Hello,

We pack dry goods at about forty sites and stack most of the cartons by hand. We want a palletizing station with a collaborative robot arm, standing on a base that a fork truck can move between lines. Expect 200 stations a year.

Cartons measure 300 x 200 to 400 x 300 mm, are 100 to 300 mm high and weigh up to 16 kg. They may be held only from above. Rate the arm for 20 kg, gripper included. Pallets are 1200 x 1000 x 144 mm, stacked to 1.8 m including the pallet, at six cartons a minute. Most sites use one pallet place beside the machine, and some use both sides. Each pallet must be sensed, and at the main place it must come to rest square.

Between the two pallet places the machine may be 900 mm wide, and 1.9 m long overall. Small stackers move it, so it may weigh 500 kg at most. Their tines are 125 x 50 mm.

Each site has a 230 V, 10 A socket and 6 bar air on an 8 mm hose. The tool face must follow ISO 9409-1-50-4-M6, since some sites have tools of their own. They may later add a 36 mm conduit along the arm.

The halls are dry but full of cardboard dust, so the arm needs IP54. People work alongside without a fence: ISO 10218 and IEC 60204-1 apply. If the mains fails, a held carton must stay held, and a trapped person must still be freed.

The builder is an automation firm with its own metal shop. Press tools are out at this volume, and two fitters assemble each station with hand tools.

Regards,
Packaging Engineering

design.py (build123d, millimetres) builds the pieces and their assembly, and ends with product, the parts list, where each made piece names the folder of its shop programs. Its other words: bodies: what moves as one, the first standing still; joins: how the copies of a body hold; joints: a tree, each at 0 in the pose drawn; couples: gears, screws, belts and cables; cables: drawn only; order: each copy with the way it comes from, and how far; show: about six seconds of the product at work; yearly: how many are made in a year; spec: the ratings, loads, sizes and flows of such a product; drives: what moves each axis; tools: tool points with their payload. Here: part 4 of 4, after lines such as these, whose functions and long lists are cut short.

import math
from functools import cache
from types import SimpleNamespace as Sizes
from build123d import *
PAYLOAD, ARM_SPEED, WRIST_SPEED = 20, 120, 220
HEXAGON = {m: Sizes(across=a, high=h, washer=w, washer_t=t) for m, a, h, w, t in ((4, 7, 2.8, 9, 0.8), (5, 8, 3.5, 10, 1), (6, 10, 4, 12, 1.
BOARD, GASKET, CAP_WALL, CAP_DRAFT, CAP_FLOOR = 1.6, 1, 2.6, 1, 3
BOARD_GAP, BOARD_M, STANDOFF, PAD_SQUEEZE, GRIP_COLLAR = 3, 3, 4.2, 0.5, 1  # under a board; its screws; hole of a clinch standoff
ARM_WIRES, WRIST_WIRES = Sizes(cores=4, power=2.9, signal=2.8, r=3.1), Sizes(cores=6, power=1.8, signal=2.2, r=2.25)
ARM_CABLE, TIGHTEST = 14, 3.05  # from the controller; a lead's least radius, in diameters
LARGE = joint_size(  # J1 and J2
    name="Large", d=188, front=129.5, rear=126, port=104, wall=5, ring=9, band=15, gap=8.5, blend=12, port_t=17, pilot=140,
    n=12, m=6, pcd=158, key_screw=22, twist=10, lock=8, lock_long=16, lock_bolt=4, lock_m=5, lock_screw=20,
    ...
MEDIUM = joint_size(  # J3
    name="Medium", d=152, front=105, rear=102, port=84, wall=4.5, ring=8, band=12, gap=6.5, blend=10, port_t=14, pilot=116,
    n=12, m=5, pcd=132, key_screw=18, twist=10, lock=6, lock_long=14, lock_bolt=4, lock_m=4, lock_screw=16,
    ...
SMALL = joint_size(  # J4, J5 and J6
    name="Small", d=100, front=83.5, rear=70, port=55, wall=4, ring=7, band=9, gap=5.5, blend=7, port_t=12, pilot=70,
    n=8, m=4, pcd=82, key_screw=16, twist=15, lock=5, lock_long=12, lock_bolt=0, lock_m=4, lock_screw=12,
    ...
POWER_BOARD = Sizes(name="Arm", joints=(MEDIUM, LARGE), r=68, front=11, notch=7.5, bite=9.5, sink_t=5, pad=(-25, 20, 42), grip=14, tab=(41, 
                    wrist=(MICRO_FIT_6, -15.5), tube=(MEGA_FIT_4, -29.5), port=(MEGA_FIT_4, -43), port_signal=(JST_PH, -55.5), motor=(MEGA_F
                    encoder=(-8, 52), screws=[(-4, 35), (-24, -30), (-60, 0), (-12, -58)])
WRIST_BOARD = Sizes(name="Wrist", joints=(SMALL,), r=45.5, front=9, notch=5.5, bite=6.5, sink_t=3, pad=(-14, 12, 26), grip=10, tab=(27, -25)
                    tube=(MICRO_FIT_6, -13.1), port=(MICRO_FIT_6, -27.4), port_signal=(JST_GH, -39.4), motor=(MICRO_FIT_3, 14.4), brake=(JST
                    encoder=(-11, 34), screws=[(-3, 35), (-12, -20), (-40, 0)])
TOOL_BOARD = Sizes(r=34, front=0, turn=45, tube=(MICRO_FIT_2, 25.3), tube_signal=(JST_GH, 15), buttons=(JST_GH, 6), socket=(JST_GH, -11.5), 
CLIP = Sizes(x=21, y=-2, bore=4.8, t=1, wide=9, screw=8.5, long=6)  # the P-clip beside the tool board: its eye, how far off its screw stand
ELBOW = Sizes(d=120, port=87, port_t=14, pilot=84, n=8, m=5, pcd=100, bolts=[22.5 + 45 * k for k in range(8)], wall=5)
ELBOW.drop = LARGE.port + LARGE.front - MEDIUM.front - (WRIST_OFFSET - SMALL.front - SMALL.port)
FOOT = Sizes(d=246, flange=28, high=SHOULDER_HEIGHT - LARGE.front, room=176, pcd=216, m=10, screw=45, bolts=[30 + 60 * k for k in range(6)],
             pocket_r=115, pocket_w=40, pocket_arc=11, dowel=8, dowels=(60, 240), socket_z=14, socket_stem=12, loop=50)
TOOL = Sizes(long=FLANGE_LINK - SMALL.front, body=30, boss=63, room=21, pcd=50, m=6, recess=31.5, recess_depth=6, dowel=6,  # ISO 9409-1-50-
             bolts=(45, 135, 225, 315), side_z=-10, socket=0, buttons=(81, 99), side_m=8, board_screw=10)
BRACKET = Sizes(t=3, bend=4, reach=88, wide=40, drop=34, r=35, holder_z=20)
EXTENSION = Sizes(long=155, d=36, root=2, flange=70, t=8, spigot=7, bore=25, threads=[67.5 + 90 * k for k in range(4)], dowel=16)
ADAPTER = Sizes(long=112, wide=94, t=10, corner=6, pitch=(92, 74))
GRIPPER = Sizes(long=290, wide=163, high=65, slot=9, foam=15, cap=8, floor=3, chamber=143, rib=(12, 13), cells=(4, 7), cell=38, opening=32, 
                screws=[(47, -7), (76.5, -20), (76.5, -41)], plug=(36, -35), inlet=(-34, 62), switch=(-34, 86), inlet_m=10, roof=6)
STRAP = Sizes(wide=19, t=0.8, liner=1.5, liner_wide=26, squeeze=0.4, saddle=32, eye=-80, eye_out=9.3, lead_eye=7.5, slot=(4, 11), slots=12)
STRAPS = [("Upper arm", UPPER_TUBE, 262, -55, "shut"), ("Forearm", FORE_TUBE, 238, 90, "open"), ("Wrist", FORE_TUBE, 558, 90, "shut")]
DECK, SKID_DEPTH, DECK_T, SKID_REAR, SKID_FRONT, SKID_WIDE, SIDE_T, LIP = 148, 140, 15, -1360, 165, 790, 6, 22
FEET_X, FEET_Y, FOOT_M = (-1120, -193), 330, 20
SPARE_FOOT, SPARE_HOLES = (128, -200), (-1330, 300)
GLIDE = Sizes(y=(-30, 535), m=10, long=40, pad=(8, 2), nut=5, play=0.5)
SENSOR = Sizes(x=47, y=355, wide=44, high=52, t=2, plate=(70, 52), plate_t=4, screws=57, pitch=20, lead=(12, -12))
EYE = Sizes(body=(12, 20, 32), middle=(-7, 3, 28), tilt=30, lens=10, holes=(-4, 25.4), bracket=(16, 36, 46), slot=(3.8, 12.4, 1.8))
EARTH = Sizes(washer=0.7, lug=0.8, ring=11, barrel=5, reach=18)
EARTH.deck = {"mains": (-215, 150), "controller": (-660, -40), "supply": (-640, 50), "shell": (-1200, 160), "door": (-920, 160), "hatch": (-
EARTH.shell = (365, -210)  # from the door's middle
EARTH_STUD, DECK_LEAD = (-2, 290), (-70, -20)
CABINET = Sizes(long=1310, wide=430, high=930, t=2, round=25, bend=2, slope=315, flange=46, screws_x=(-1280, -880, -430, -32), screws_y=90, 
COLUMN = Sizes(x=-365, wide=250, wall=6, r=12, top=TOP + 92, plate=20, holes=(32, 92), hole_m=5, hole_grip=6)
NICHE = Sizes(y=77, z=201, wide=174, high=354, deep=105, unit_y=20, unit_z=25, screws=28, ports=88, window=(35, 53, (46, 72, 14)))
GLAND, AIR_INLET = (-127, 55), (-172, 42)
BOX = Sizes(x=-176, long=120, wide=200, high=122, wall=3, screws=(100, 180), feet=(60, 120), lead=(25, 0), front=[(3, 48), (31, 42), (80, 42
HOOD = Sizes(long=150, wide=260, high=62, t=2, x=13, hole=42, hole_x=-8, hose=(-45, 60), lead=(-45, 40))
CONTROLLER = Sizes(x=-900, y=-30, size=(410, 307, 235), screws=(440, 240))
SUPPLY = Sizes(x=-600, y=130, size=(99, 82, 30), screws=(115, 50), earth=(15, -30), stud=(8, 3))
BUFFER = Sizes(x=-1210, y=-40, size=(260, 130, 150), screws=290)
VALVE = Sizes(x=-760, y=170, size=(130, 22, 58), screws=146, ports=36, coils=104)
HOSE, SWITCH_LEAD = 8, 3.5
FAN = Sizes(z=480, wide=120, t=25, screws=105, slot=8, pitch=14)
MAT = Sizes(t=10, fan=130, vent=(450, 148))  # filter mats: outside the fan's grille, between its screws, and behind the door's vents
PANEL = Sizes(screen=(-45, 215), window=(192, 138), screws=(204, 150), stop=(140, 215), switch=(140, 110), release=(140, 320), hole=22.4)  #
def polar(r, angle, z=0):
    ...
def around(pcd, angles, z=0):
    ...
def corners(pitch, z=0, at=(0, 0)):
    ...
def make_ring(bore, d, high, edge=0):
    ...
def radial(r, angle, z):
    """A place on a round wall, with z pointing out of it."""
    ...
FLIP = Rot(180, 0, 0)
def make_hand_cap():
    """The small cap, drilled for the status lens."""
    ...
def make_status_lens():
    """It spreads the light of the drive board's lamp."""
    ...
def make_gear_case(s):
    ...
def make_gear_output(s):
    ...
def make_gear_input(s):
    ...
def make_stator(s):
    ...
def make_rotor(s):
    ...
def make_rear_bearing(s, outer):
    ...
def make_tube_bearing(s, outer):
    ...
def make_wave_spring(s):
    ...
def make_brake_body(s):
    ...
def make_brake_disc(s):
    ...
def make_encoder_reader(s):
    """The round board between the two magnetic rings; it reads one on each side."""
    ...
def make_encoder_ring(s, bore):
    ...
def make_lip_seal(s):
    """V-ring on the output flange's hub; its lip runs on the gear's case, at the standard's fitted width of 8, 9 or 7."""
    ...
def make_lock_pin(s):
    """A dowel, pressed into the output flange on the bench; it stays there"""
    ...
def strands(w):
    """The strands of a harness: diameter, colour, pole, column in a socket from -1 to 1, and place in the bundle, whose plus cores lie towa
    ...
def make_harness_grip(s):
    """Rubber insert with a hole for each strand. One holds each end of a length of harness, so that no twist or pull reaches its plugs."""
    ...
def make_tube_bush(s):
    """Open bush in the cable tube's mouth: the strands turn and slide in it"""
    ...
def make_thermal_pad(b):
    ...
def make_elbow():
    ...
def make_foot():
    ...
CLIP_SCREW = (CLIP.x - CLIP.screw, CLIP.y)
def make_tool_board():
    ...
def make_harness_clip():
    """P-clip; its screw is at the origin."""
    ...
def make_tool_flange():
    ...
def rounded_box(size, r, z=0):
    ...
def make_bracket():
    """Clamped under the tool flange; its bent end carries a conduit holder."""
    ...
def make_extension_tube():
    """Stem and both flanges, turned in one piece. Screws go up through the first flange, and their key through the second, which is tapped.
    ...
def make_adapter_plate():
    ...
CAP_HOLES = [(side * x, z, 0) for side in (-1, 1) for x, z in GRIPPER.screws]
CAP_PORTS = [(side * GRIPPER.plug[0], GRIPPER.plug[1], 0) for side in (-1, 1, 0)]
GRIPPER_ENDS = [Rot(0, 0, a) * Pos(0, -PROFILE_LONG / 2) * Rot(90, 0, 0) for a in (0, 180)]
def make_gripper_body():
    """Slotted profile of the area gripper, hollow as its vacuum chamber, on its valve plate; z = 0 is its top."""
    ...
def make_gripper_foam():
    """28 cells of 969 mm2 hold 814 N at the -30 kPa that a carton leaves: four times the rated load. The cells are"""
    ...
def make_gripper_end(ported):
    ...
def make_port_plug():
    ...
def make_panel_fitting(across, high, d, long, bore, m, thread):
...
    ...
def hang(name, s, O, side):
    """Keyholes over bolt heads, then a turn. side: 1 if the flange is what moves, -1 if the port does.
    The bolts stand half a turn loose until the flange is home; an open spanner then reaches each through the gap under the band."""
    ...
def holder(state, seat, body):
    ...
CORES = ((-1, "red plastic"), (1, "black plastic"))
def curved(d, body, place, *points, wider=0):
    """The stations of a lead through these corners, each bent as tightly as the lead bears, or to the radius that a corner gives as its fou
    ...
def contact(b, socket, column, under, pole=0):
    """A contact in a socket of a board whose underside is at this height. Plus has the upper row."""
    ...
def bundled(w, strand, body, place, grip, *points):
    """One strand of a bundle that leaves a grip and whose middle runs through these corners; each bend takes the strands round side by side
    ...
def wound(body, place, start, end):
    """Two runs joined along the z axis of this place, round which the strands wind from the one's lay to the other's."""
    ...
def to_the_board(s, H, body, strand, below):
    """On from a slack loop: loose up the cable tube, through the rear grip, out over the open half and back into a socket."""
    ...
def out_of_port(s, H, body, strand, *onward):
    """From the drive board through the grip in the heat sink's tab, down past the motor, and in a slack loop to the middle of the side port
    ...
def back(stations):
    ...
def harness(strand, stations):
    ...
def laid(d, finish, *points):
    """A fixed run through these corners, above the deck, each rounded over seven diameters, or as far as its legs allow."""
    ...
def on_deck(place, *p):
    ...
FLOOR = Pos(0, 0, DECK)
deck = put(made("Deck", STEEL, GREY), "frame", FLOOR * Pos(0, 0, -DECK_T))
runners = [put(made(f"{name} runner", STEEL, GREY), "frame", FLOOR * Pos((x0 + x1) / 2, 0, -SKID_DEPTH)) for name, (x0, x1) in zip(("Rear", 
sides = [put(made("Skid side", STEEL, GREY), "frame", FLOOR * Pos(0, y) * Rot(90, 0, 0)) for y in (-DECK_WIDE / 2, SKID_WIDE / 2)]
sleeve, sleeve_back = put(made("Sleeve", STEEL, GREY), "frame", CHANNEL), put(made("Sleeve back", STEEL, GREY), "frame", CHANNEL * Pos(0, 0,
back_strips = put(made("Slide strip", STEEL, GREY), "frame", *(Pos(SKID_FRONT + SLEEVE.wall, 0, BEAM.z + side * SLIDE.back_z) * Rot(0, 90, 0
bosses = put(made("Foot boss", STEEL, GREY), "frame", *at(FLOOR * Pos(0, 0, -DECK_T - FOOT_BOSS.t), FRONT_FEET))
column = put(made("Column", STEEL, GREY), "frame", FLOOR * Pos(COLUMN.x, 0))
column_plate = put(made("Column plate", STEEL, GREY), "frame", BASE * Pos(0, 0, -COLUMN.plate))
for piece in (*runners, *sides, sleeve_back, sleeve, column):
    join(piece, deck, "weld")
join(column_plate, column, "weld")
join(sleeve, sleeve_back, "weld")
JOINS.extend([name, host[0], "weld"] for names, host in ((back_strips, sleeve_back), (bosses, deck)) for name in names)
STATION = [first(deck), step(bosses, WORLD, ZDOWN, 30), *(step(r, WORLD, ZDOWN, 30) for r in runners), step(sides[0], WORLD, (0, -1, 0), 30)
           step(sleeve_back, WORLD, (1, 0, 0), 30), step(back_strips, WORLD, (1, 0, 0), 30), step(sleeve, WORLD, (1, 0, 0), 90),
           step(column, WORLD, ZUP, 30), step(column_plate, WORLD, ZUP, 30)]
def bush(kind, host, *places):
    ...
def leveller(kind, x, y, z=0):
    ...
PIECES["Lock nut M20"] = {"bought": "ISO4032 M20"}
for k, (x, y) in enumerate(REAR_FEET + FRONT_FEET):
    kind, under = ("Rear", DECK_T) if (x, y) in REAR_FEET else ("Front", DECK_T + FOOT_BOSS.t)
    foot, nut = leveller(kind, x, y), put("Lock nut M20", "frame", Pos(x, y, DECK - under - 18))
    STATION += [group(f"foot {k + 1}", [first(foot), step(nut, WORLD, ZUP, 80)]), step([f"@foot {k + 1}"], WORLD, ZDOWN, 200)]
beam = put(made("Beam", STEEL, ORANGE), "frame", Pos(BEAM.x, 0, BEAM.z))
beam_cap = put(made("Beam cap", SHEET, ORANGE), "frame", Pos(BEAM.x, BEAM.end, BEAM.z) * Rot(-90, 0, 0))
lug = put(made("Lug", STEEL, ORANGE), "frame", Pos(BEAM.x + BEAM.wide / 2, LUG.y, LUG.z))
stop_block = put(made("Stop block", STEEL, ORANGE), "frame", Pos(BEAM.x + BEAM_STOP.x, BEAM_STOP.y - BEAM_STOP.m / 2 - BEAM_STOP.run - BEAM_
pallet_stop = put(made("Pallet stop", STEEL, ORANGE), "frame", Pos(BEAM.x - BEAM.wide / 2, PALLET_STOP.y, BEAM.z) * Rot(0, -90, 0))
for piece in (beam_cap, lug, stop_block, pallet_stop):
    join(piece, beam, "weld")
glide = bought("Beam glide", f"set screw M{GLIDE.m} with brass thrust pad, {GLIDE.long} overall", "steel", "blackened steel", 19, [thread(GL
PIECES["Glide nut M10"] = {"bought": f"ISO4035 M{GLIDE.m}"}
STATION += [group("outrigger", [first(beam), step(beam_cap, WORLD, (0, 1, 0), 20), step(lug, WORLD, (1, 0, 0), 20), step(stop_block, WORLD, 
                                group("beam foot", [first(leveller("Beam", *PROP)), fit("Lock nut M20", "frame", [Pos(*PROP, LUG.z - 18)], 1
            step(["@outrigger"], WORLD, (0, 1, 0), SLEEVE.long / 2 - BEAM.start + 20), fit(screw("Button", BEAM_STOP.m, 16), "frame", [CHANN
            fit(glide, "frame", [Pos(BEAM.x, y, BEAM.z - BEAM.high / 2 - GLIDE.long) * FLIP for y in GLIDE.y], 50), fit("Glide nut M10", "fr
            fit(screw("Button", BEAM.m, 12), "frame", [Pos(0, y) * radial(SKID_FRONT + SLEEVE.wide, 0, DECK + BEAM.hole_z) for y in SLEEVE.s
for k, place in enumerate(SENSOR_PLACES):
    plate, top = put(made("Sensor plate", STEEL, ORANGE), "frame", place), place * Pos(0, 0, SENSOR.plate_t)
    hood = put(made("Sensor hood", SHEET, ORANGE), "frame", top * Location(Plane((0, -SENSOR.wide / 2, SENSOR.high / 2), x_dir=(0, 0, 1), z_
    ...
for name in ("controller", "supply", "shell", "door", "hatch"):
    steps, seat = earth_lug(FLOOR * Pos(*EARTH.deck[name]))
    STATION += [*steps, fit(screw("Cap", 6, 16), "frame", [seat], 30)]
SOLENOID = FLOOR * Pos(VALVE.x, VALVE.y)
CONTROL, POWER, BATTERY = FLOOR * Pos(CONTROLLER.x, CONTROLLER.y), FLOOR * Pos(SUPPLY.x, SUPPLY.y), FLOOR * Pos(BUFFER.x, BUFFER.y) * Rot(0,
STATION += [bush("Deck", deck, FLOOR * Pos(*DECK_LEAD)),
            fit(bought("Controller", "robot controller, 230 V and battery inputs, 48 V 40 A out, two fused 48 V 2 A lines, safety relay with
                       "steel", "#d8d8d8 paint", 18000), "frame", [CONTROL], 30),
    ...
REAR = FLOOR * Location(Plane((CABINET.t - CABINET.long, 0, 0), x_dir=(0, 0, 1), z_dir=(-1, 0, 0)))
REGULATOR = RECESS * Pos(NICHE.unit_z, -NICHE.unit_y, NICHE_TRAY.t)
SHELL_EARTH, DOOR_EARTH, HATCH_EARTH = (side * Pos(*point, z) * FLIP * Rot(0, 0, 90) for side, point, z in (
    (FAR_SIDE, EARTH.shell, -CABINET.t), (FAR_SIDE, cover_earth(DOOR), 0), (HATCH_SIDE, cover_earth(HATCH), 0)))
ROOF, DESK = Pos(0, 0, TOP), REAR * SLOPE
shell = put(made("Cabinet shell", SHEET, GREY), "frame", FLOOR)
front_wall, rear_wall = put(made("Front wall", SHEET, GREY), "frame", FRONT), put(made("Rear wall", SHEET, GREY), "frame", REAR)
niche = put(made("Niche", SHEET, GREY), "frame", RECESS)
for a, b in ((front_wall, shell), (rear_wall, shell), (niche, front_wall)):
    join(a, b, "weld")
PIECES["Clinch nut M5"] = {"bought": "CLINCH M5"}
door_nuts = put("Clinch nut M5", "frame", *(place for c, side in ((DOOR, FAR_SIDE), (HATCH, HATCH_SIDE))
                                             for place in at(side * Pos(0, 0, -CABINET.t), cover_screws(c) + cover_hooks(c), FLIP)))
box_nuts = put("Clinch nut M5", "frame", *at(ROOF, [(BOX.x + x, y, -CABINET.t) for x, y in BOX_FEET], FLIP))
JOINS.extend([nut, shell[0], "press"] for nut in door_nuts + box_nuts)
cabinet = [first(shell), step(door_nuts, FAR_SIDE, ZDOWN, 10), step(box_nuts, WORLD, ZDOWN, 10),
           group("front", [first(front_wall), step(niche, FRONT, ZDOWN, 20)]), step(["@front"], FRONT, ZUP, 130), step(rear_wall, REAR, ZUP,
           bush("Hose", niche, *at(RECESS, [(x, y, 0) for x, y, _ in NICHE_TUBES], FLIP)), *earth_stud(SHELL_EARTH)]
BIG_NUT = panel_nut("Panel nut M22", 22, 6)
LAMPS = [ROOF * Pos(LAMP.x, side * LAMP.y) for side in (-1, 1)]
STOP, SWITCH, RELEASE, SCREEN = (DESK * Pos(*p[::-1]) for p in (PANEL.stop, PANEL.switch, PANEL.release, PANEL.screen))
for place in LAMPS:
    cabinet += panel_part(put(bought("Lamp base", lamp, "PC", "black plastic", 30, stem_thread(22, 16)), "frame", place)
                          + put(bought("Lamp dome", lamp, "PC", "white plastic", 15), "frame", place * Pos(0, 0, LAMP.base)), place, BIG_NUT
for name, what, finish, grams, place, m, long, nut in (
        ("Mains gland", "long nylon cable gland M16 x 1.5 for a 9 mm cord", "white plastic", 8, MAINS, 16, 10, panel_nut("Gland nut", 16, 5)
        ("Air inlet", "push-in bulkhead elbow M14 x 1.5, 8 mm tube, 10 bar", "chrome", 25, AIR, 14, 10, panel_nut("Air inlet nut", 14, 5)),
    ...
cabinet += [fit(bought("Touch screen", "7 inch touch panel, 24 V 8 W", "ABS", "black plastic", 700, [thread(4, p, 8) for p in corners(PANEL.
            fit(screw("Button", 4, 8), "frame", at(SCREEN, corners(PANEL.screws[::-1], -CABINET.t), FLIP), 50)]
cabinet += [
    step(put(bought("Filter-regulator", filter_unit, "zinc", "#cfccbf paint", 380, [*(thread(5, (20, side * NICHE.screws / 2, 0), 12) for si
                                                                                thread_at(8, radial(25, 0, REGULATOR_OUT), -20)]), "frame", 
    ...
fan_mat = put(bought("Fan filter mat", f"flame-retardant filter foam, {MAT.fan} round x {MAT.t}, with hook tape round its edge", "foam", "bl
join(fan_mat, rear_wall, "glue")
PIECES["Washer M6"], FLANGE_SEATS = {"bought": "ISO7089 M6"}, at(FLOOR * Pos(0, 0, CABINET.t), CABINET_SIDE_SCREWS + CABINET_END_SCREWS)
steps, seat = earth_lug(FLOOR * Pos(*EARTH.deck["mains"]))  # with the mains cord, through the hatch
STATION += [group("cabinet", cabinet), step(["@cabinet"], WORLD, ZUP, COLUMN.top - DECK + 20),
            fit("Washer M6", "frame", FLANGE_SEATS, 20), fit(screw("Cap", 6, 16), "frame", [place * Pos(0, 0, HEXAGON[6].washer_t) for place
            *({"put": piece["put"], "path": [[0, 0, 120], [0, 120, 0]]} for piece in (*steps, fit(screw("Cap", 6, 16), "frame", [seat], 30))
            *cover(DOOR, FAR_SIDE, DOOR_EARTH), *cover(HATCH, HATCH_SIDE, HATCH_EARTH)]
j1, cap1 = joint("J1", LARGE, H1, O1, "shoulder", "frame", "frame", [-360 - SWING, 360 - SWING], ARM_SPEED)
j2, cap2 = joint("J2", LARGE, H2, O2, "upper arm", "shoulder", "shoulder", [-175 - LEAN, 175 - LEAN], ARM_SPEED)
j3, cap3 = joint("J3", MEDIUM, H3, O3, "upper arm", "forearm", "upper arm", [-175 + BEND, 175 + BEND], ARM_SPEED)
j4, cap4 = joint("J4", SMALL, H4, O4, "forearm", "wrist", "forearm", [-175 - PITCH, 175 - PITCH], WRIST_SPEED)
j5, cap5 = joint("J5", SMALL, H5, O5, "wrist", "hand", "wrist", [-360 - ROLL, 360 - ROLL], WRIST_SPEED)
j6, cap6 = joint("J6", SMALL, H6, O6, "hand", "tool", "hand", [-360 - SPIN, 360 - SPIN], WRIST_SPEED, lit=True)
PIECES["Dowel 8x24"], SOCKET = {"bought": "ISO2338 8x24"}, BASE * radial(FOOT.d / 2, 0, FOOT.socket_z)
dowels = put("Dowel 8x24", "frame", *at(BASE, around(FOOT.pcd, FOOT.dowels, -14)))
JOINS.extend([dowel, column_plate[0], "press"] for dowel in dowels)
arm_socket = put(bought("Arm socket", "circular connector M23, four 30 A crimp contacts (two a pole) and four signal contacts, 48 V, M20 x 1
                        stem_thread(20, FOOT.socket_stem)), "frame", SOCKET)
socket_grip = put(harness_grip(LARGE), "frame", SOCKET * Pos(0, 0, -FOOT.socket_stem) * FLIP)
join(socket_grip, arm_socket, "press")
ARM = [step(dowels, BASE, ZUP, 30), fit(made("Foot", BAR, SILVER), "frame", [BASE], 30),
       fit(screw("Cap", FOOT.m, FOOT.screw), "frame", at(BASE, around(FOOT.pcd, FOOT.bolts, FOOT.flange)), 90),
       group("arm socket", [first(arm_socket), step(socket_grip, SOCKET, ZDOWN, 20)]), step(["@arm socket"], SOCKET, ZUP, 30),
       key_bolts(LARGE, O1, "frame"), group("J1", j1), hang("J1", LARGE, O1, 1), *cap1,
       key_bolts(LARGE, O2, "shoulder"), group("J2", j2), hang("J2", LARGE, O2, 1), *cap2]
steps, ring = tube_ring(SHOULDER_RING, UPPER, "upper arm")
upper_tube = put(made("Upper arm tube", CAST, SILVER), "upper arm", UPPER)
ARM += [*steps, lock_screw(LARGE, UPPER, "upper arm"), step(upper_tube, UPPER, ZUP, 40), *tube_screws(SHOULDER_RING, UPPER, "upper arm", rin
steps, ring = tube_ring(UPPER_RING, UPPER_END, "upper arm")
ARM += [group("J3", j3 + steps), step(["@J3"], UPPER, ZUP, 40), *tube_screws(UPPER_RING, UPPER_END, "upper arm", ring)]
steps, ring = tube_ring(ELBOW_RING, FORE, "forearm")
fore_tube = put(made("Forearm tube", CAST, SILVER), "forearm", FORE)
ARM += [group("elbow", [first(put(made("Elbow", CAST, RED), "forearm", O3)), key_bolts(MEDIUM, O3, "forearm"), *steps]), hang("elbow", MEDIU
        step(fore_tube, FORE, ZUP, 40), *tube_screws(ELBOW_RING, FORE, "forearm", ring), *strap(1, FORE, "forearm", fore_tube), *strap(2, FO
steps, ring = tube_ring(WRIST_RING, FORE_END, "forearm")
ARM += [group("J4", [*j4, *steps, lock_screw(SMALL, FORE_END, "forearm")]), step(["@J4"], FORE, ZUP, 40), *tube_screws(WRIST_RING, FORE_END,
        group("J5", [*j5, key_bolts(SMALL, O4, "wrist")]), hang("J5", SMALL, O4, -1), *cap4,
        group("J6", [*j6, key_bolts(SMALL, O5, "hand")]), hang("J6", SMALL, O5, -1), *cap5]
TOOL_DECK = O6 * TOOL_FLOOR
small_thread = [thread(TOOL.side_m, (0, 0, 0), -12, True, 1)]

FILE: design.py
ARM += [group("tool flange", [
    first(put(made("Tool flange", BAR, "#d5d7da anodised aluminium"), "tool", O6)), key_bolts(SMALL, O6, "tool"),
    fit(bought("Spacer M3x3", "round spacer M3 x 3, bore 3.2, outside 6, nylon", "PA6", "white plastic", 0.1), "tool", at(TOOL_DECK, TOOL_BOARD.screws), 30),
    fit(made("Tool board", "FR4", "green"), "tool", [TOOL_DECK * Pos(0, 0, BOARD_GAP)], 30),
    fit(screw("Cap", BOARD_M, TOOL.board_screw), "tool", at(TOOL_DECK * Pos(0, 0, BOARD_GAP + BOARD), TOOL_BOARD.screws), 30),
    fit(bought("Harness clip", f"P-clip for a {CLIP.bore} mm bundle and an M3 screw", "PA66", "white plastic", 0.5), "tool", at(TOOL_DECK, [CLIP_SCREW]), 30),
    fit(screw("Cap", BOARD_M, CLIP.long), "tool", [TOOL_DECK * Pos(*CLIP_SCREW, 2 * CLIP.t)], 30),
    fit(bought("Tool socket", "circular connector M8 A, 8 pins, front mount, with leads, 24 V", "brass", "nickel", 8, small_thread), "tool", [O6 * radial(SMALL.r, TOOL.socket, TOOL.side_z)], 20),
    *(fit(bought("Teach button", "sealed push button M8 x 1, 24 V", "brass", "black plastic", 4, small_thread), "tool", [O6 * radial(SMALL.r, a, TOOL.side_z)], 20) for a in TOOL.buttons)]),
    hang("tool flange", SMALL, O6, -1), *cap6]

# ---- Extension and gripper
EXTENSION_TOP = HAND * Pos(0, 0, BRACKET.t)
EXTENSION_END = EXTENSION_TOP * Pos(0, 0, EXTENSION.long)
GRIP = EXTENSION_END * Pos(0, 0, ADAPTER.t) * FLIP
stem = put(made("Extension tube", BAR, BRIGHT), "tool", EXTENSION_TOP)
PIECES["Dowel 6x16"] = {"bought": f"ISO2338 {TOOL.dowel}x{EXTENSION.dowel}"}
pins = [put("Dowel 6x16", "tool", place * Pos(TOOL.pcd / 2, 0, EXTENSION.t - 1) * FLIP) for place in (EXTENSION_TOP, EXTENSION_END * FLIP)]
for pin in pins:
    join(pin, stem, "press")
bracket = put(made("Bracket", PLATE, BRIGHT), "tool", HAND)
sucker = "vacuum area gripper 290 x 163 with ejector, check valves and sealing foam, 6 bar, 25 kg"
profile = put(bought("Gripper body", sucker, "aluminium 6063-T6", "anodised aluminium", 2400,
                     [*(thread(8, p, -14) for p in corners(ADAPTER.pitch)), *(thread(GRIPPER.inlet_m, (*p, 0), -GRIPPER.roof, pitch=1) for p in (GRIPPER.inlet, GRIPPER.switch)),
                      *(thread_at(4, end * Pos(p), -12) for end in GRIPPER_ENDS for p in CAP_HOLES)]), "tool", GRIP)
foam = put(bought("Gripper foam", sucker, "foam", "black rubber", 77), "tool", GRIP * Pos(0, 0, -GRIPPER.high - GRIPPER.foam))
join(foam, profile, "glue")
gripper, NEAR, FAR = [first(profile), step(foam, GRIP, ZDOWN, 20)], *(GRIP * end for end in GRIPPER_ENDS)
for name, place, ports in (("Gripper port cover", NEAR, CAP_PORTS), ("Gripper end cover", FAR, [])):
    gripper += [fit(bought(name, sucker, "aluminium", "#5d1f78 paint", 208, [thread(10, p, GRIPPER.cap, pitch=1) for p in ports]), "tool", [place], 20),
                fit(screw("Button", 4, 16), "tool", at(place * Pos(0, 0, GRIPPER.cap), CAP_HOLES), 30)]
port_thread, PORTS = [thread(10, (0, 0, 0), -7, True, 1)], at(NEAR * Pos(0, 0, GRIPPER.cap), CAP_PORTS)
gripper += [fit(bought("Port plug", "hexagon port plug, M10 x 1, brass", "brass", "brass", 9, port_thread), "tool", PORTS[:2], 20),
            fit(bought("Gripper silencer", "free-flow exhaust silencer, M10 x 1", "acetal", "white plastic", 8, port_thread), "tool", PORTS[2:], 20),
            fit(bought("Gripper air inlet", "straight swivel push-in connector, M10 x 1, for 8 mm hose", "brass", "nickel", 14, port_thread), "tool", [GRIP * Pos(*GRIPPER.inlet)], 20),
            fit(bought("Vacuum switch", "vacuum switch M10 x 1, set to -25 kPa, 24 V, PNP", "brass", "nickel", 22, port_thread), "tool", [GRIP * Pos(*GRIPPER.switch)], 20)]
TOOLING = [
    group("bracket", [first(bracket), *holder("shut", HAND * radial(BRACKET.reach, 0, BRACKET.holder_z), "tool")]), step(["@bracket"], HAND, ZUP, 20),
    group("extension", [first(stem), step(pins[0], HAND, ZDOWN, 20), step(pins[1], HAND, ZUP, 20)]),
    step(["@extension"], HAND, ZUP, 20),
    *({"put": put(screw("Cap", TOOL.m, 20), "tool", EXTENSION_TOP * Pos(polar(TOOL.pcd / 2, a, EXTENSION.t))), "path": [way(HAND, 0, 0, 50), way(HAND, *polar(120, a))]} for a in TOOL.bolts),
    fit(made("Adapter plate", BAR, BRIGHT), "tool", [EXTENSION_END], 20),
    fit(screw("Sunk", TOOL.m, 18), "tool", at(EXTENSION_END, around(TOOL.pcd, EXTENSION.threads, ADAPTER.t)), 30),
    group("gripper", gripper), step(["@gripper"], HAND, ZUP, 20), fit(screw("Cap", 8, 20), "tool", at(GRIP, corners(ADAPTER.pitch, ADAPTER.t)), 30)]

# ---- Terminal box and hood over the arm's socket; the spare foot
TERMINALS = ROOF * Pos(BOX.x, 0)
LID = TERMINALS * Pos(HOOD.x, 0, BOX.high + HOOD.t)
hood = put(made("Hood", SHEET, ORANGE), "frame", LID * FLIP)
spare = leveller("Front", *SPARE_FOOT, DECK)
join(spare[1:], deck, "rests")
box = put(bought("Terminal box", "die-cast terminal box 200 x 120 x 122, without lid, supplied with its holes and notch", "aluminium", "black paint", 1100,
                 [*(thread(5, p, -12) for p in corners(BOX.screws, BOX.high)), *(thread_at(4, place, -BOX.wall) for place in BOX_FRONT)]), "frame", TERMINALS)
LAST = [step(box, WORLD, (1, 0, 0), 60), bush("Roof", box, TERMINALS * Pos(*BOX.lead, BOX.wall)),
        fit(screw("Cap", 5, 10), "frame", at(TERMINALS, [(x, y, BOX.wall) for x, y in BOX_FEET]), 130), fit(screw("Button", 4, 8), "frame", [TERMINALS * place for place in BOX_FRONT], 20),
        step(hood, WORLD, (1, 0, 0), 160), bush("Hose", hood, LID * FLIP * Pos(*HOOD.hose) * FLIP), bush("Hood", hood, LID * FLIP * Pos(*HOOD.lead) * FLIP),
        fit(screw("Button", 5, 10), "frame", at(LID, HOOD_SCREWS), 20), step(spare, WORLD, ZUP, 20), fit("Lock nut M20", "frame", [FLOOR * Pos(*SPARE_FOOT, STEM)], 120)]

# ---- The harness, from the arm's socket from board to board, and on to the tool board. A length is gripped only at its ends, and has a slack loop behind the output flange
for core in strands(ARM_WIRES):
    loop = [(i * FOOT.loop, j * FOOT.loop, FOOT.socket_z, FOOT.loop / 2 - 0.5) for i, j in ((1, 0), (1, -1), (-1, -1), (-1, 0), (0, 0))]
    in_foot = bundled(ARM_WIRES, core, "frame", BASE, radial(0, 0, 0), (FOOT.d / 2, 0, FOOT.socket_z), *loop, (0, 0, FOOT.high - GRIP_COLLAR))
    harness(core, to_the_board(LARGE, H1, "shoulder", core, in_foot))
    harness(core, to_the_board(LARGE, H2, "upper arm", core, out_of_port(LARGE, H1, "shoulder", core)))
    far_end = next(other for other in strands(ARM_WIRES) if (other.pole, other.column) == (core.pole, -core.column))
    harness(core, wound("upper arm", UPPER, out_of_port(LARGE, H2, "upper arm", core), back(out_of_port(MEDIUM, H3, "upper arm", far_end))))
THROUGH_ELBOW = [(*spot(H4.inverse() * O3, 0, 0, -ELBOW.drop), ELBOW.d / 2), spot(H4.inverse() * O3, 0, 0, -GRIP_COLLAR)]
CLIP_X, CLIP_Z, TOOL_LOOP_Z = CLIP.x - 1, CLIP.bore / 2 + CLIP.t, TOOL.room - 9
TOOL_LOOP = [(CLIP_X, CLIP.y, CLIP_Z), (CLIP_X, -25, CLIP_Z, 12), *((x, y, TOOL_LOOP_Z, r) for x, y, r in ((-9, -25, 20), (-26, -10, 20), (-26, 22, 14), (0, 22, 11), (0, 0, 7.8))),
             (0, 0, TOOL.room - GRIP_COLLAR)]
for core in strands(WRIST_WIRES):
    harness(core, to_the_board(MEDIUM, H3, "upper arm", core, out_of_port(SMALL, H4, "forearm", core, *THROUGH_ELBOW)))
    harness(core, to_the_board(SMALL, H4, "forearm", core, out_of_port(SMALL, H5, "wrist", core)))
    harness(core, to_the_board(SMALL, H5, "wrist", core, out_of_port(SMALL, H6, "hand", core)))
    if core.column == abs(core.pole):  # the tool board takes the quad and one core of each pole
        run = bundled(WRIST_WIRES, core, "tool", TOOL_DECK, radial(0, 90, 0), *TOOL_LOOP)
        end = contact(TOOL_BOARD, TOOL_BOARD.tube if core.pole else TOOL_BOARD.tube_signal, -core.pole, BOARD_GAP)
        tail = curved(core.d, "tool", TOOL_DECK, end, (run[0][2][0], end.Y, end.Z), Vector(run[0][2]) + Vector(0, CLIP.wide - 2), run[0][2])
        harness(core, to_the_board(SMALL, H6, "hand", core, tail[:-1] + run))


def pigtail(d, colour, angle, long, socket, side=0):
    """From a socket or button in the tool flange's wall, level for this length, and down to the tool board."""
    end = contact(TOOL_BOARD, socket, 0.25 * side, BOARD_GAP)
    stem = [polar(SMALL.r - 12 - run, angle - TOOL_BOARD.turn, TOOL.room + TOOL.side_z + 0.6 * side) for run in (0, long)]
    cable(d, colour, *curved(d, "tool", TOOL_DECK, *stem, end + Vector(12, 0), end))


pigtail(2.5, "grey plastic", TOOL.socket, 8, TOOL_BOARD.socket)
for a in TOOL.buttons:
    for side, colour in CORES:
        pigtail(1, colour, a, 18, TOOL_BOARD.buttons, side)

# ---- Leads and hoses of the cabinet
CONTROL_FRONT, CONTROL_TOP, DUCT = CONTROLLER.x + CONTROLLER.size[0] / 2, CONTROLLER.size[2], COLUMN.wide / 2 + 35
EARTH_Z = EARTH.washer + EARTH.barrel / 2
SUPPLY_TOP, RISER, SOCKET_Z = SUPPLY.size[2], BOX.x + BOX.lead[0], COLUMN.top - DECK + FOOT.socket_z


def from_panel(d, finish, place, y, deep, x, top, *rest):
    """From the back of a part on the slope, down onto the controller's top or on to the supply."""
    corner = on_deck(place, 0, y, -deep - 14 * d)
    laid(d, finish, on_deck(place, 0, y, -deep), corner, *([(*corner[:2], top)] if x else []), *([(x, corner[1], top)] if x else []), *rest)


laid(9, "black rubber", (900, GLAND[0], 4.5 - DECK), (700, GLAND[0], 4.5 - DECK), (540, GLAND[0], -70), (420, GLAND[0], 0), (290, GLAND[0], 36), (130, *GLAND), (-110, *GLAND), (-220, -DUCT, GLAND[1]),
     (-560, -DUCT, GLAND[1]), (-560, -DUCT, 480), (-1000, PANEL.switch[0], 480), on_deck(SWITCH, 0, 0, -160), on_deck(SWITCH, 0, 0, -40))  # mains cord, 3 x 1.5


def earth_lead(name, *points):
    """Through these corners into the barrel of one of the deck's lugs."""
    x, y = EARTH.deck[name]
    laid(3, "green and yellow plastic", *points, (x + 55, y, 55), (x + 55, y, EARTH_Z), (x + EARTH.reach, y, EARTH_Z))


earth_lead("mains", (-10, GLAND[0] + 3, GLAND[1]), (-60, GLAND[0] + 8, GLAND[1]), (EARTH.deck["mains"][0] + 55, GLAND[0] + 8, GLAND[1]))
earth_lead("controller", (CONTROL_FRONT, EARTH.deck["controller"][1], 55))
earth_lead("supply", *(on_deck(POWER, *SUPPLY.earth, z) for z in (SUPPLY_TOP + SUPPLY.stud[1], 55)))
for d, colour, x in ((6, "red rubber", -60), (6, "black rubber", -40), (4, "grey plastic", -20)):  # the battery buffer: 10 mm2 a pole, and its start and status lines
    laid(d, colour, *(on_deck(BATTERY, x, y, z) for y, z in ((0, BUFFER.size[2]), (0, CONTROL_TOP + 50), (-160, CONTROL_TOP + 50), (-160, CONTROL_TOP))))
for name, place in (("shell", SHELL_EARTH), ("door", DOOR_EARTH), ("hatch", HATCH_EARTH)):  # a cover's is long enough to stand it aside
    earth_lead(name, on_deck(place, EARTH.reach, 0, EARTH_Z), on_deck(place, 40, 0, EARTH_Z), on_deck(place, 62, 0, 30))
from_panel(7, "black rubber", SWITCH, -7, 40, -1060, 330, (-1000, 80, 330), (-1000, 80, CONTROL_TOP))  # switched mains
from_panel(5, "black rubber", SWITCH, 7, 40, SUPPLY.x - 30, 400, (SUPPLY.x - 30, SUPPLY.y + 17, SUPPLY_TOP))
from_panel(5, "#e0c020 plastic", STOP, 0, 40, -900, 560, (-900, 100, 400), (-900, 100, CONTROL_TOP))  # both stop channels
from_panel(5, "grey plastic", RELEASE, 0, 40, -860, 640, (-860, 100, 400), (-860, 100, CONTROL_TOP))  # both channels of the rescue key, and the buffer's start
from_panel(5, "#3060c0 plastic", SCREEN, -30, 34, -960, 520, (-960, PANEL.screen[0] - 30, CONTROL_TOP))  # screen data
from_panel(4, "grey plastic", SCREEN, 30, 34, SUPPLY.x + 30, 300, (SUPPLY.x + 30, SUPPLY.y - 20, 200), (SUPPLY.x + 30, SUPPLY.y - 20, SUPPLY_TOP))  # screen 24 V
for side, colour in CORES:  # fan
    laid(1.6, colour, on_deck(REAR, FAN.z - 54 + side, -38, -FAN.t), on_deck(REAR, FAN.z - 54 + side, -38, -90), (-1150, DUCT + 20, 280 + side), (SUPPLY.x + side, DUCT + 20, 280 + side),
         (SUPPLY.x + side, SUPPLY.y + 25, 150), (SUPPLY.x + side, SUPPLY.y + 25, SUPPLY_TOP))
for side, lamp_place, sensor_place in zip((-1, 1), LAMPS, SENSOR_PLACES):
    laid(4, "grey plastic", on_deck(lamp_place, 0, 0, -16), on_deck(lamp_place, 0, 0, -120), (-820, side * 40, 620), (-820, side * 40, CONTROL_TOP))
    x, y = DECK_LEAD[0] + 5 * side, DECK_LEAD[1] - 4 * side
    laid(3.5, "black plastic", on_deck(sensor_place * Pos(0, 0, SENSOR.plate_t) * EYE_PLACE, EYE.body[0] / 2, 0, 0), on_deck(sensor_place, *SENSOR.lead, 18), on_deck(sensor_place, *SENSOR.lead, -60),
         (x, y, -60), (x, y, 100 + 5 * side), (-200, -DUCT - 25, 100 + 5 * side), (-620, -DUCT - 25, 100 + 5 * side), (-640, -120, 100 + 5 * side), (CONTROL_FRONT, -120, 100 + 5 * side))
cable(ARM_CABLE, "black rubber", *curved(ARM_CABLE, "frame", FLOOR, (CONTROL_FRONT, 40, 180), (-590, 40, 180), (-590, DUCT, 460), (-590, DUCT, 620), (RISER, DUCT, 620), (RISER, -6, 720),
                                         (RISER, -6, CABINET.high + 20), (RISER + 14, 0, SOCKET_Z), on_deck(SOCKET, 0, 0, 30)))  # 48 V, AUX, RUN and CAN

AIR_IN, AIR_OUT = (on_deck(REGULATOR, 0, side * NICHE.ports / 2, REGULATOR_OUT - 24) for side in (1, -1))
HOSE_HOLE, LEAD_HOLE, COIL_Z = on_deck(LID * FLIP, *HOOD.hose, 0), on_deck(LID * FLIP, *HOOD.lead, 0), CABINET.high + BOX.high + HOOD.t + 4
(VALVE_OUT, _, VALVE_TOP), (VALVE_IN, _, _) = (on_deck(SOLENOID, *port) for port in VALVE_PORTS)
laid(HOSE, "black plastic", (-12, *AIR_INLET), (-205, *AIR_INLET), (-205, AIR_IN[1], AIR_IN[2] - 70), (-205, *AIR_IN[1:]), AIR_IN)

laid(HOSE, "black plastic", AIR_OUT, (-195, *AIR_OUT[1:]), (-195, VALVE.y + 25, 340), (VALVE_IN, VALVE.y + 25, 340), (VALVE_IN, VALVE.y, 180), (VALVE_IN, VALVE.y, VALVE_TOP + 5))
laid(HOSE, "black plastic", (VALVE_OUT, VALVE.y, VALVE_TOP + 5), (VALVE_OUT, VALVE.y, 180), (VALVE_OUT, VALVE.y + 25, 540), (RISER, VALVE.y + 25, 540), (RISER, 10, 660),
     (RISER, 10, CABINET.high + 25), (*HOSE_HOLE[:2], HOSE_HOLE[2] - 40), (*HOSE_HOLE[:2], COIL_Z + 6))
for x in (VALVE.x - VALVE.coils / 2, VALVE.x, VALVE.x + VALVE.coils / 2):  # grip coil, pressure switch, release coil
    laid(3, "black plastic", (x, VALVE.y, VALVE_TOP), (x, VALVE.y, 265), (x, 90, 265), (x, 90, CONTROL_TOP))
laid(SWITCH_LEAD, "grey plastic", (-730, 60, CONTROL_TOP), (-730, 60, 440), (-730, DUCT + 15, 580), (RISER - 10, DUCT + 15, 580), (RISER - 10, 3, 690), (RISER - 10, 3, CABINET.high + 25),
     (*LEAD_HOLE[:2], LEAD_HOLE[2] - 40), (*LEAD_HOLE[:2], COIL_Z + 6))  # the vacuum switch


def eye(k, place, body, aside):
    _, t, z, angle, _ = STRAPS[k]
    return [(body, place, polar(strap_radius(t, z) + STRAP.eye_out + aside, angle + STRAP.eye, z + side * STRAP.wide / 2), ZUP) for side in (-1, 1)]


def along_the_arm(hole, aside, port, deep):
    """The spare length lies coiled on the hood. From there the run goes through the straps' eyes on the arm's far side, with a slack loop
    at shoulder, elbow and wrist, and down behind the extension to the gripper."""
    coil = [(BOX.x + HOOD.x + (48 + 3 * k) * math.cos(math.radians(90 * k)), (92 + 4.5 * k) * math.sin(math.radians(90 * k)), COIL_Z + aside + 12 * (k % 4 in (2, 3))) for k in range(-1, 10)]
    return [("frame", FLOOR, (*hole[:2], COIL_Z + 6), ZUP), *(("frame", FLOOR, p, polar(1, 90 * k)) for k, p in enumerate(coil)),
            ("frame", BASE, polar(200 + aside, 100, 30), polar(1, 185)), ("shoulder", H1, polar(250 + aside, -115, 150), (0.5, -0.6, 0.6)), *eye(0, UPPER, "upper arm", aside),
            ("upper arm", UPPER, polar(130 + aside, -135, 600), polar(0.4, -135, 1)), ("upper arm", UPPER, polar(300 + aside, -140, 880), polar(0.3, -200, 1)),
            ("forearm", FORE, (110 + aside, 20, -60), ZUP), *eye(1, FORE, "forearm", aside), *eye(2, FORE, "forearm", aside),
            ("forearm", FORE, (90 + aside, 16, 598 - aside), (1, 0.2, 0.1)), ("forearm", FORE, (210, 20, 600 - aside), (1, -0.5, -0.1)), ("forearm", FORE, (230, -70, 590 - aside), (-0.6, -1, 0.3)),
            ("tool", GRIP, (*port, 70), ZDOWN), ("tool", GRIP, (*port, deep), ZDOWN)]


cable(HOSE, "black plastic", *along_the_arm(HOSE_HOLE, 0, GRIPPER.inlet, 5))
cable(SWITCH_LEAD, "black plastic", *along_the_arm(LEAD_HOLE, STRAP.lead_eye, GRIPPER.switch, 12))

if __name__ == "__main__":
    assembly = Compound(children=[
        *copies("Deck", make_deck()),  # Deck
        *copies("Rear runner", make_rear_runner()),  # Rear runner
        *copies("Middle runner", make_middle_runner()),  # Middle runner
        *copies("Front runner", make_front_runner()),  # Front runner
        *copies("Skid side", make_skid_side()),  # Skid side
        *copies("Sleeve", make_sleeve()),  # Sleeve
        *copies("Sleeve back", make_sleeve_back()),  # Sleeve back
        *copies("Slide strip", make_slide_strip()),  # Slide strip
        *copies("Foot boss", make_foot_boss()),  # Foot boss
        *copies("Column", make_column()),  # Column
        *copies("Column plate", make_column_plate()),  # Column plate
        *copies("Rear levelling foot", make_leveller("Rear")),  # Rear levelling foot
        *copies("Rear foot pad", make_pad("Rear")),  # Rear foot pad
        *copies("Lock nut M20", make_nut(30, 18, FOOT_M)),  # Lock nut M20
        *copies("Front levelling foot", make_leveller("Front")),  # Front levelling foot
        *copies("Front foot pad", make_pad("Front")),  # Front foot pad
        *copies("Beam", make_beam()),  # Beam
        *copies("Beam cap", make_beam_cap()),  # Beam cap
        *copies("Lug", make_lug()),  # Lug
        *copies("Stop block", make_stop_block()),  # Stop block
        *copies("Pallet stop", make_pallet_stop()),  # Pallet stop
        *copies("Beam levelling foot", make_leveller("Beam")),  # Beam levelling foot
        *copies("Beam foot pad", make_pad("Beam")),  # Beam foot pad
        *copies("Button screw M8x16", make_screw("Button", 8, 16)),  # Button screw M8x16
        *copies("Beam glide", make_glide()),  # Beam glide
        *copies("Glide nut M10", make_nut(16, GLIDE.nut, GLIDE.m)),  # Glide nut M10
        *copies("Button screw M6x12", make_screw("Button", 6, 12)),  # Button screw M6x12
        *copies("Sensor plate", make_sensor_plate()),  # Sensor plate
        *copies("Sensor hood", make_sensor_hood()),  # Sensor hood
        *copies("Sensor bracket", make_sensor_bracket()),  # Sensor bracket
        *copies("Pallet sensor", make_sensor()),  # Pallet sensor
        *copies("Lead bush", make_bush("Lead")),  # Lead bush
        *copies("Sunk screw M3x8", make_screw("Sunk", 3, 8)),  # Sunk screw M3x8
        *copies("Button screw M4x12", make_screw("Button", 4, 12)),  # Button screw M4x12
        *copies("Earth lock washer", make_ring(6.4, EARTH.ring, EARTH.washer)),  # Earth lock washer
        *copies("Earth lug", make_earth_lug()),  # Earth lug
        *copies("Cap screw M6x16", make_screw("Cap", 6, 16)),  # Cap screw M6x16
        *copies("Deck bush", make_bush("Deck")),  # Deck bush
        *copies("Controller", make_controller()),  # Controller
        *copies("Battery buffer", make_buffer()),  # Battery buffer
        *copies("Power supply", make_supply()),  # Power supply
        *copies("Gripper valve", make_gripper_valve()),  # Gripper valve
        *copies("Earth wing screw", make_wing_screw()),  # Earth wing screw
        *copies("Cabinet shell", make_cabinet_shell()),  # Cabinet shell
        *copies("Washer M6", make_ring(6.4, HEXAGON[6].washer, HEXAGON[6].washer_t)),  # Washer M6
        *copies("Front wall", make_front_wall()),  # Front wall
        *copies("Rear wall", make_rear_wall()),  # Rear wall
        *copies("Niche", make_niche()),  # Niche
        *copies("Clinch nut M5", make_clinch_nut()),  # Clinch nut M5
        *copies("Hose bush", make_bush("Hose")),  # Hose bush
        *copies("Button screw M6x10", make_screw("Button", 6, 10)),  # Button screw M6x10
        *copies("Earth nut M6", make_nut(10, 5.2, 6)),  # Earth nut M6
        *copies("Lamp base", make_lamp_base()),  # Lamp base
        *copies("Lamp dome", make_lamp_dome()),  # Lamp dome
        *copies("Panel nut M22", make_nut(28, 6, 22)),  # Panel nut M22
        *copies("Mains gland", make_panel_fitting(22, 6, 20, 26, 9, 16, 10)),  # Mains gland
        *copies("Gland nut", make_nut(22, 5, 16)),  # Gland nut
        *copies("Air inlet", make_air_inlet()),  # Air inlet
        *copies("Air inlet nut", make_nut(19, 5, 14)),  # Air inlet nut
        *copies("Stop button", make_stop_button()),  # Stop button
        *copies("Release switch", make_key_switch()),  # Release switch
        *copies("Main switch", make_main_switch()),  # Main switch
        *copies("Touch screen", make_screen()),  # Touch screen
        *copies("Button screw M4x8", make_screw("Button", 4, 8)),  # Button screw M4x8
        *copies("Filter-regulator", make_regulator()),  # Filter-regulator
        *copies("Regulator knob", make_regulator_knob()),  # Regulator knob
        *copies("Cap screw M5x10", make_screw("Cap", 5, 10)),  # Cap screw M5x10
        *copies("Fan", make_fan()),  # Fan
        *copies("Fan filter mat", make_ring(0, MAT.fan, MAT.t)),  # Fan filter mat
        *copies("Shoulder screw M5", make_shoulder_screw()),  # Shoulder screw M5
        *copies("Door", make_door()),  # Door
        *copies("Vent filter mat", rounded_box((*MAT.vent, MAT.t), 8)),  # Vent filter mat
        *copies("Handle", make_handle()),  # Handle
        *copies("Button screw M5x10", make_screw("Button", 5, 10)),  # Button screw M5x10
        *copies("Hatch", make_hatch()),  # Hatch
        *copies("Large housing", make_large_housing()),  # Large housing
        *copies("Large band", make_large_band()),  # Large band
        *copies("Large motor carrier", make_large_motor_carrier()),  # Large motor carrier
        *copies("Large motor stator", make_stator(LARGE)),  # Large motor stator
        *copies("Large reducer case", make_gear_case(LARGE)),  # Large reducer case
        *copies("Large reducer output", make_gear_output(LARGE)),  # Large reducer output
        *copies("Large reducer wave generator", make_gear_input(LARGE)),  # Large reducer wave generator
        *copies("Large rotor shaft", make_large_rotor_shaft()),  # Large rotor shaft
        *copies("Large motor rotor", make_rotor(LARGE)),  # Large motor rotor
        *copies("Large output flange", make_large_output_flange()),  # Large output flange
        *copies("Large cable tube", make_large_cable_tube()),  # Large cable tube
        *copies("Large lip seal", make_lip_seal(LARGE)),  # Large lip seal
        *copies("Large bearing outer ring", make_rear_bearing(LARGE, outer=True)),  # Large bearing outer ring
        *copies("Large bearing inner ring", make_rear_bearing(LARGE, outer=False)),  # Large bearing inner ring
        *copies("Large wave washer", make_wave_spring(LARGE)),  # Large wave washer
        *copies("Large brake body", make_brake_body(LARGE)),  # Large brake body
        *copies("Large brake disc", make_brake_disc(LARGE)),  # Large brake disc
        *copies("Large motor encoder ring", make_encoder_ring(LARGE, LARGE.ring_bore)),  # Large motor encoder ring
        *copies("Large encoder reader", make_encoder_reader(LARGE)),  # Large encoder reader
        *copies("Large output encoder ring", make_encoder_ring(LARGE, LARGE.output_ring_bore)),  # Large output encoder ring
        *copies("Large tube bearing outer ring", make_tube_bearing(LARGE, outer=True)),  # Large tube bearing outer ring
        *copies("Large tube bearing inner ring", make_tube_bearing(LARGE, outer=False)),  # Large tube bearing inner ring
        *copies("Arm heat sink", make_arm_heat_sink()),  # Arm heat sink
        *copies("Arm thermal pad", make_thermal_pad(POWER_BOARD)),  # Arm thermal pad
        *copies("Large harness grip", make_harness_grip(LARGE)),  # Large harness grip
        *copies("Arm tube bush", make_tube_bush(LARGE)),  # Arm tube bush
        *copies("Standoff M3x8", make_ring(BOARD_M, STANDOFF, 8)),  # Standoff M3x8
        *copies("Arm drive board", make_arm_drive_board()),  # Arm drive board
        *copies("Cap screw M5x65", make_screw("Cap", 5, 65)),  # Cap screw M5x65
        *copies("Cap screw M6x35", make_screw("Cap", 6, 35)),  # Cap screw M6x35
        *copies("Cap screw M8x30", make_screw("Cap", 8, 30)),  # Cap screw M8x30
        *copies("Pillar M4x30", make_pillar(4, 30)),  # Pillar M4x30
        *copies("Cap screw M4x8", make_screw("Cap", 4, 8)),  # Cap screw M4x8
        *copies("Large heat post", make_large_heat_post()),  # Large heat post
        *copies("Sunk screw M4x50", make_screw("Sunk", 4, 50)),  # Sunk screw M4x50
        *copies("Cap screw M3x6", make_screw("Cap", 3, 6)),  # Cap screw M3x6
        *copies("Large lock pin", make_lock_pin(LARGE)),  # Large lock pin
        *copies("Set screw M5x20", make_set_screw(5, 20)),  # Set screw M5x20
        *copies("Large gasket", make_large_gasket()),  # Large gasket
        *copies("Large cap", make_large_cap()),  # Large cap
        *copies("Cap screw M4x12", make_screw("Cap", 4, 12)),  # Cap screw M4x12
        *copies("Medium housing", make_medium_housing()),  # Medium housing
        *copies("Medium band", make_medium_band()),  # Medium band
        *copies("Medium motor carrier", make_medium_motor_carrier()),  # Medium motor carrier
        *copies("Medium motor stator", make_stator(MEDIUM)),  # Medium motor stator
        *copies("Medium reducer case", make_gear_case(MEDIUM)),  # Medium reducer case
        *copies("Medium reducer output", make_gear_output(MEDIUM)),  # Medium reducer output
        *copies("Medium reducer wave generator", make_gear_input(MEDIUM)),  # Medium reducer wave generator
        *copies("Medium rotor shaft", make_medium_rotor_shaft()),  # Medium rotor shaft
        *copies("Medium motor rotor", make_rotor(MEDIUM)),  # Medium motor rotor
        *copies("Medium output flange", make_medium_output_flange()),  # Medium output flange
        *copies("Medium cable tube", make_medium_cable_tube()),  # Medium cable tube
        *copies("Medium lip seal", make_lip_seal(MEDIUM)),  # Medium lip seal
        *copies("Medium bearing outer ring", make_rear_bearing(MEDIUM, outer=True)),  # Medium bearing outer ring
        *copies("Medium bearing inner ring", make_rear_bearing(MEDIUM, outer=False)),  # Medium bearing inner ring
        *copies("Medium wave washer", make_wave_spring(MEDIUM)),  # Medium wave washer
        *copies("Medium brake body", make_brake_body(MEDIUM)),  # Medium brake body
        *copies("Medium brake disc", make_brake_disc(MEDIUM)),  # Medium brake disc
        *copies("Medium motor encoder ring", make_encoder_ring(MEDIUM, MEDIUM.ring_bore)),  # Medium motor encoder ring
        *copies("Medium encoder reader", make_encoder_reader(MEDIUM)),  # Medium encoder reader
        *copies("Medium output encoder ring", make_encoder_ring(MEDIUM, MEDIUM.output_ring_bore)),  # Medium output encoder ring
        *copies("Medium tube bearing outer ring", make_tube_bearing(MEDIUM, outer=True)),  # Medium tube bearing outer ring
        *copies("Medium tube bearing inner ring", make_tube_bearing(MEDIUM, outer=False)),  # Medium tube bearing inner ring
        *copies("Medium harness grip", make_harness_grip(MEDIUM)),  # Medium harness grip
        *copies("Cap screw M4x45", make_screw("Cap", 4, 45)),  # Cap screw M4x45
        *copies("Cap screw M5x25", make_screw("Cap", 5, 25)),  # Cap screw M5x25
        *copies("Cap screw M6x25", make_screw("Cap", 6, 25)),  # Cap screw M6x25
        *copies("Medium heat post", make_medium_heat_post()),  # Medium heat post
        *copies("Medium lock pin", make_lock_pin(MEDIUM)),  # Medium lock pin
        *copies("Set screw M4x16", make_set_screw(4, 16)),  # Set screw M4x16
        *copies("Medium gasket", make_medium_gasket()),  # Medium gasket
        *copies("Medium cap", make_medium_cap()),  # Medium cap
        *copies("Small housing", make_small_housing()),  # Small housing
        *copies("Small band", make_small_band()),  # Small band
        *copies("Small motor carrier", make_small_motor_carrier()),  # Small motor carrier
        *copies("Small motor stator", make_stator(SMALL)),  # Small motor stator
        *copies("Small reducer case", make_gear_case(SMALL)),  # Small reducer case
        *copies("Small reducer output", make_gear_output(SMALL)),  # Small reducer output
        *copies("Small reducer wave generator", make_gear_input(SMALL)),  # Small reducer wave generator
        *copies("Small rotor shaft", make_small_rotor_shaft()),  # Small rotor shaft
        *copies("Small motor rotor", make_rotor(SMALL)),  # Small motor rotor
        *copies("Small output flange", make_small_output_flange()),  # Small output flange
        *copies("Small cable tube", make_small_cable_tube()),  # Small cable tube
        *copies("Small lip seal", make_lip_seal(SMALL)),  # Small lip seal
        *copies("Small bearing outer ring", make_rear_bearing(SMALL, outer=True)),  # Small bearing outer ring
        *copies("Small bearing inner ring", make_rear_bearing(SMALL, outer=False)),  # Small bearing inner ring
        *copies("Small wave washer", make_wave_spring(SMALL)),  # Small wave washer
        *copies("Small brake body", make_brake_body(SMALL)),  # Small brake body
        *copies("Small brake disc", make_brake_disc(SMALL)),  # Small brake disc
        *copies("Small motor encoder ring", make_encoder_ring(SMALL, SMALL.ring_bore)),  # Small motor encoder ring
        *copies("Small encoder reader", make_encoder_reader(SMALL)),  # Small encoder reader
        *copies("Small output encoder ring", make_encoder_ring(SMALL, SMALL.output_ring_bore)),  # Small output encoder ring
        *copies("Small tube bearing outer ring", make_tube_bearing(SMALL, outer=True)),  # Small tube bearing outer ring
        *copies("Small tube bearing inner ring", make_tube_bearing(SMALL, outer=False)),  # Small tube bearing inner ring
        *copies("Wrist heat sink", make_wrist_heat_sink()),  # Wrist heat sink
        *copies("Wrist thermal pad", make_thermal_pad(WRIST_BOARD)),  # Wrist thermal pad
        *copies("Small harness grip", make_harness_grip(SMALL)),  # Small harness grip
        *copies("Wrist tube bush", make_tube_bush(SMALL)),  # Wrist tube bush
        *copies("Standoff M3x6", make_ring(BOARD_M, STANDOFF, 6)),  # Standoff M3x6
        *copies("Wrist drive board", make_wrist_drive_board()),  # Wrist drive board
        *copies("Cap screw M3x30", make_screw("Cap", 3, 30)),  # Cap screw M3x30
        *copies("Cap screw M4x20", make_screw("Cap", 4, 20)),  # Cap screw M4x20
        *copies("Cap screw M5x20", make_screw("Cap", 5, 20)),  # Cap screw M5x20
        *copies("Pillar M3x18", make_pillar(3, 18)),  # Pillar M3x18
        *copies("Small heat post", make_small_heat_post()),  # Small heat post
        *copies("Sunk screw M3x35", make_screw("Sunk", 3, 35)),  # Sunk screw M3x35
        *copies("Small lock pin", make_lock_pin(SMALL)),  # Small lock pin
        *copies("Set screw M4x12", make_set_screw(4, 12)),  # Set screw M4x12
        *copies("Small gasket", make_small_gasket()),  # Small gasket
        *copies("Small cap", make_small_cap()),  # Small cap
        *copies("Hand cap", make_hand_cap()),  # Hand cap
        *copies("Status lens", make_status_lens()),  # Status lens
        *copies("Cap screw M3x10", make_screw("Cap", 3, 10)),  # Cap screw M3x10
        *copies("Dowel 8x24", make_ring(0, FOOT.dowel, 24, 0.6)),  # Dowel 8x24
        *copies("Foot", make_foot()),  # Foot
        *copies("Cap screw M10x45", make_screw("Cap", 10, 45)),  # Cap screw M10x45
        *copies("Arm socket", make_arm_socket()),  # Arm socket
        *copies("Large flange bolt", make_key_bolt(LARGE)),  # Large flange bolt
        *copies("Shoulder ring", make_shoulder_ring()),  # Shoulder ring
        *copies("Upper arm tube", make_upper_arm_tube()),  # Upper arm tube
        *copies("Sunk screw M6x20", make_screw("Sunk", 6, 20)),  # Sunk screw M6x20
        *copies("Shoulder band", make_shoulder_band()),  # Shoulder band
        *copies("Upper arm strap", make_strap(strap_radius(*STRAPS[0][1:3]))),  # Upper arm strap
        *copies("Upper arm strap liner", make_strap_liner(strap_radius(*STRAPS[0][1:3]))),  # Upper arm strap liner
        *copies("Conduit holder shut", make_holder("shut")),  # Conduit holder shut

        *copies("Upper arm ring", make_upper_arm_ring()),  # Upper arm ring
        *copies("Cap screw M5x16", make_screw("Cap", 5, 16)),  # Cap screw M5x16
        *copies("Sunk screw M5x16", make_screw("Sunk", 5, 16)),  # Sunk screw M5x16
        *copies("Upper arm band", make_upper_arm_band()),  # Upper arm band
        *copies("Elbow ring", make_elbow_ring()),  # Elbow ring
        *copies("Cap screw M5x14", make_screw("Cap", 5, 14)),  # Cap screw M5x14
        *copies("Forearm tube", make_forearm_tube()),  # Forearm tube
        *copies("Elbow", make_elbow()),  # Elbow
        *copies("Medium flange bolt", make_key_bolt(MEDIUM)),  # Medium flange bolt
        *copies("Sunk screw M5x14", make_screw("Sunk", 5, 14)),  # Sunk screw M5x14
        *copies("Elbow band", make_elbow_band()),  # Elbow band
        *copies("Forearm strap", make_strap(strap_radius(*STRAPS[1][1:3]))),  # Forearm strap
        *copies("Forearm strap liner", make_strap_liner(strap_radius(*STRAPS[1][1:3]))),  # Forearm strap liner
        *copies("Conduit holder open", make_holder("open")),  # Conduit holder open
        *copies("Wrist strap", make_strap(strap_radius(*STRAPS[2][1:3]))),  # Wrist strap
        *copies("Wrist strap liner", make_strap_liner(strap_radius(*STRAPS[2][1:3]))),  # Wrist strap liner
        *copies("Wrist ring", make_wrist_ring()),  # Wrist ring
        *copies("Sunk screw M3x12", make_screw("Sunk", 3, 12)),  # Sunk screw M3x12
        *copies("Wrist band", make_wrist_band()),  # Wrist band
        *copies("Small flange bolt", make_key_bolt(SMALL)),  # Small flange bolt
        *copies("Tool flange", make_tool_flange()),  # Tool flange
        *copies("Spacer M3x3", make_ring(3.2, 6, BOARD_GAP)),  # Spacer M3x3
        *copies("Tool board", make_tool_board()),  # Tool board
        *copies("Harness clip", make_harness_clip()),  # Harness clip
        *copies("Tool socket", make_panel_fitting(11, 2, 9, 6, 5, TOOL.side_m, 12)),  # Tool socket
        *copies("Teach button", make_button()),  # Teach button
        *copies("Extension tube", make_extension_tube()),  # Extension tube
        *copies("Dowel 6x16", make_ring(0, TOOL.dowel, EXTENSION.dowel, 0.5)),  # Dowel 6x16
        *copies("Bracket", make_bracket()),  # Bracket
        *copies("Gripper body", make_gripper_body()),  # Gripper body
        *copies("Gripper foam", make_gripper_foam()),  # Gripper foam
        *copies("Gripper port cover", make_gripper_end(ported=True)),  # Gripper port cover
        *copies("Button screw M4x16", make_screw("Button", 4, 16)),  # Button screw M4x16
        *copies("Gripper end cover", make_gripper_end(ported=False)),  # Gripper end cover
        *copies("Port plug", make_port_plug()),  # Port plug
        *copies("Gripper silencer", make_panel_fitting(18, 6, 16, 26, 8, 10, 7)),  # Gripper silencer
        *copies("Gripper air inlet", make_panel_fitting(14, 5, 13, 18, HOSE, GRIPPER.inlet_m, 7)),  # Gripper air inlet
        *copies("Vacuum switch", make_vacuum_switch()),  # Vacuum switch
        *copies("Cap screw M6x20", make_screw("Cap", 6, 20)),  # Cap screw M6x20
        *copies("Adapter plate", make_adapter_plate()),  # Adapter plate
        *copies("Sunk screw M6x18", make_screw("Sunk", 6, 18)),  # Sunk screw M6x18
        *copies("Cap screw M8x20", make_screw("Cap", 8, 20)),  # Cap screw M8x20
        *copies("Hood", make_hood()),  # Hood
        *copies("Terminal box", make_terminal_box()),  # Terminal box
        *copies("Roof bush", make_bush("Roof")),  # Roof bush
        *copies("Hood bush", make_bush("Hood")),  # Hood bush
    ])

product = {
    "name": "Cobot palletizing station",
    "yearly": 200,
    "pieces": PIECES,
    "bodies": BODIES,
    "joins": JOINS,
    "joints": JOINTS,
    "couples": COUPLES,
    "drives": DRIVES,
    "tools": [{"on": "Tool flange-1", "at": list(spot(HAND, 0, 0, 0)), "payload_kg": PAYLOAD}],  # out to 1480; 18.5 kg at 1540, 12.5 kg at the full reach
    "cables": CABLES,
    "order": STATION + ARM + TOOLING + LAST,
    "show": [
        {"move": {"J2": -45, "J3": 0, "J4": -45}, "seconds": 1.2},
        {"move": {"J2": -15, "J3": 0, "J4": -15}, "seconds": 0.8},
        {"move": {"J1": 90, "J5": 12, "J6": 190}, "seconds": 1.3},
        {"move": {"J2": -60, "J3": -20, "J4": -80, "J5": 0}, "seconds": 1.1},
        {"move": {"J2": 0, "J3": 0, "J4": 0, "J6": -180}, "seconds": 1.7},
        {"move": {"J1": 0, "J6": 0}, "seconds": 1}],
    # Mass: 68 kg of arm, and an estimate of 375 kg for skid, cabinet, controller and tool
    "spec": {"grams": 443000, "volts": 230, "watts": 750, "mates": [["Tool flange-1", "PCD 50"]],
             "loads": [{"on": "Gripper body-1", "newtons": 300, "way": [0, 0, -1]}]},  # for strength: one and a half times the payload
}
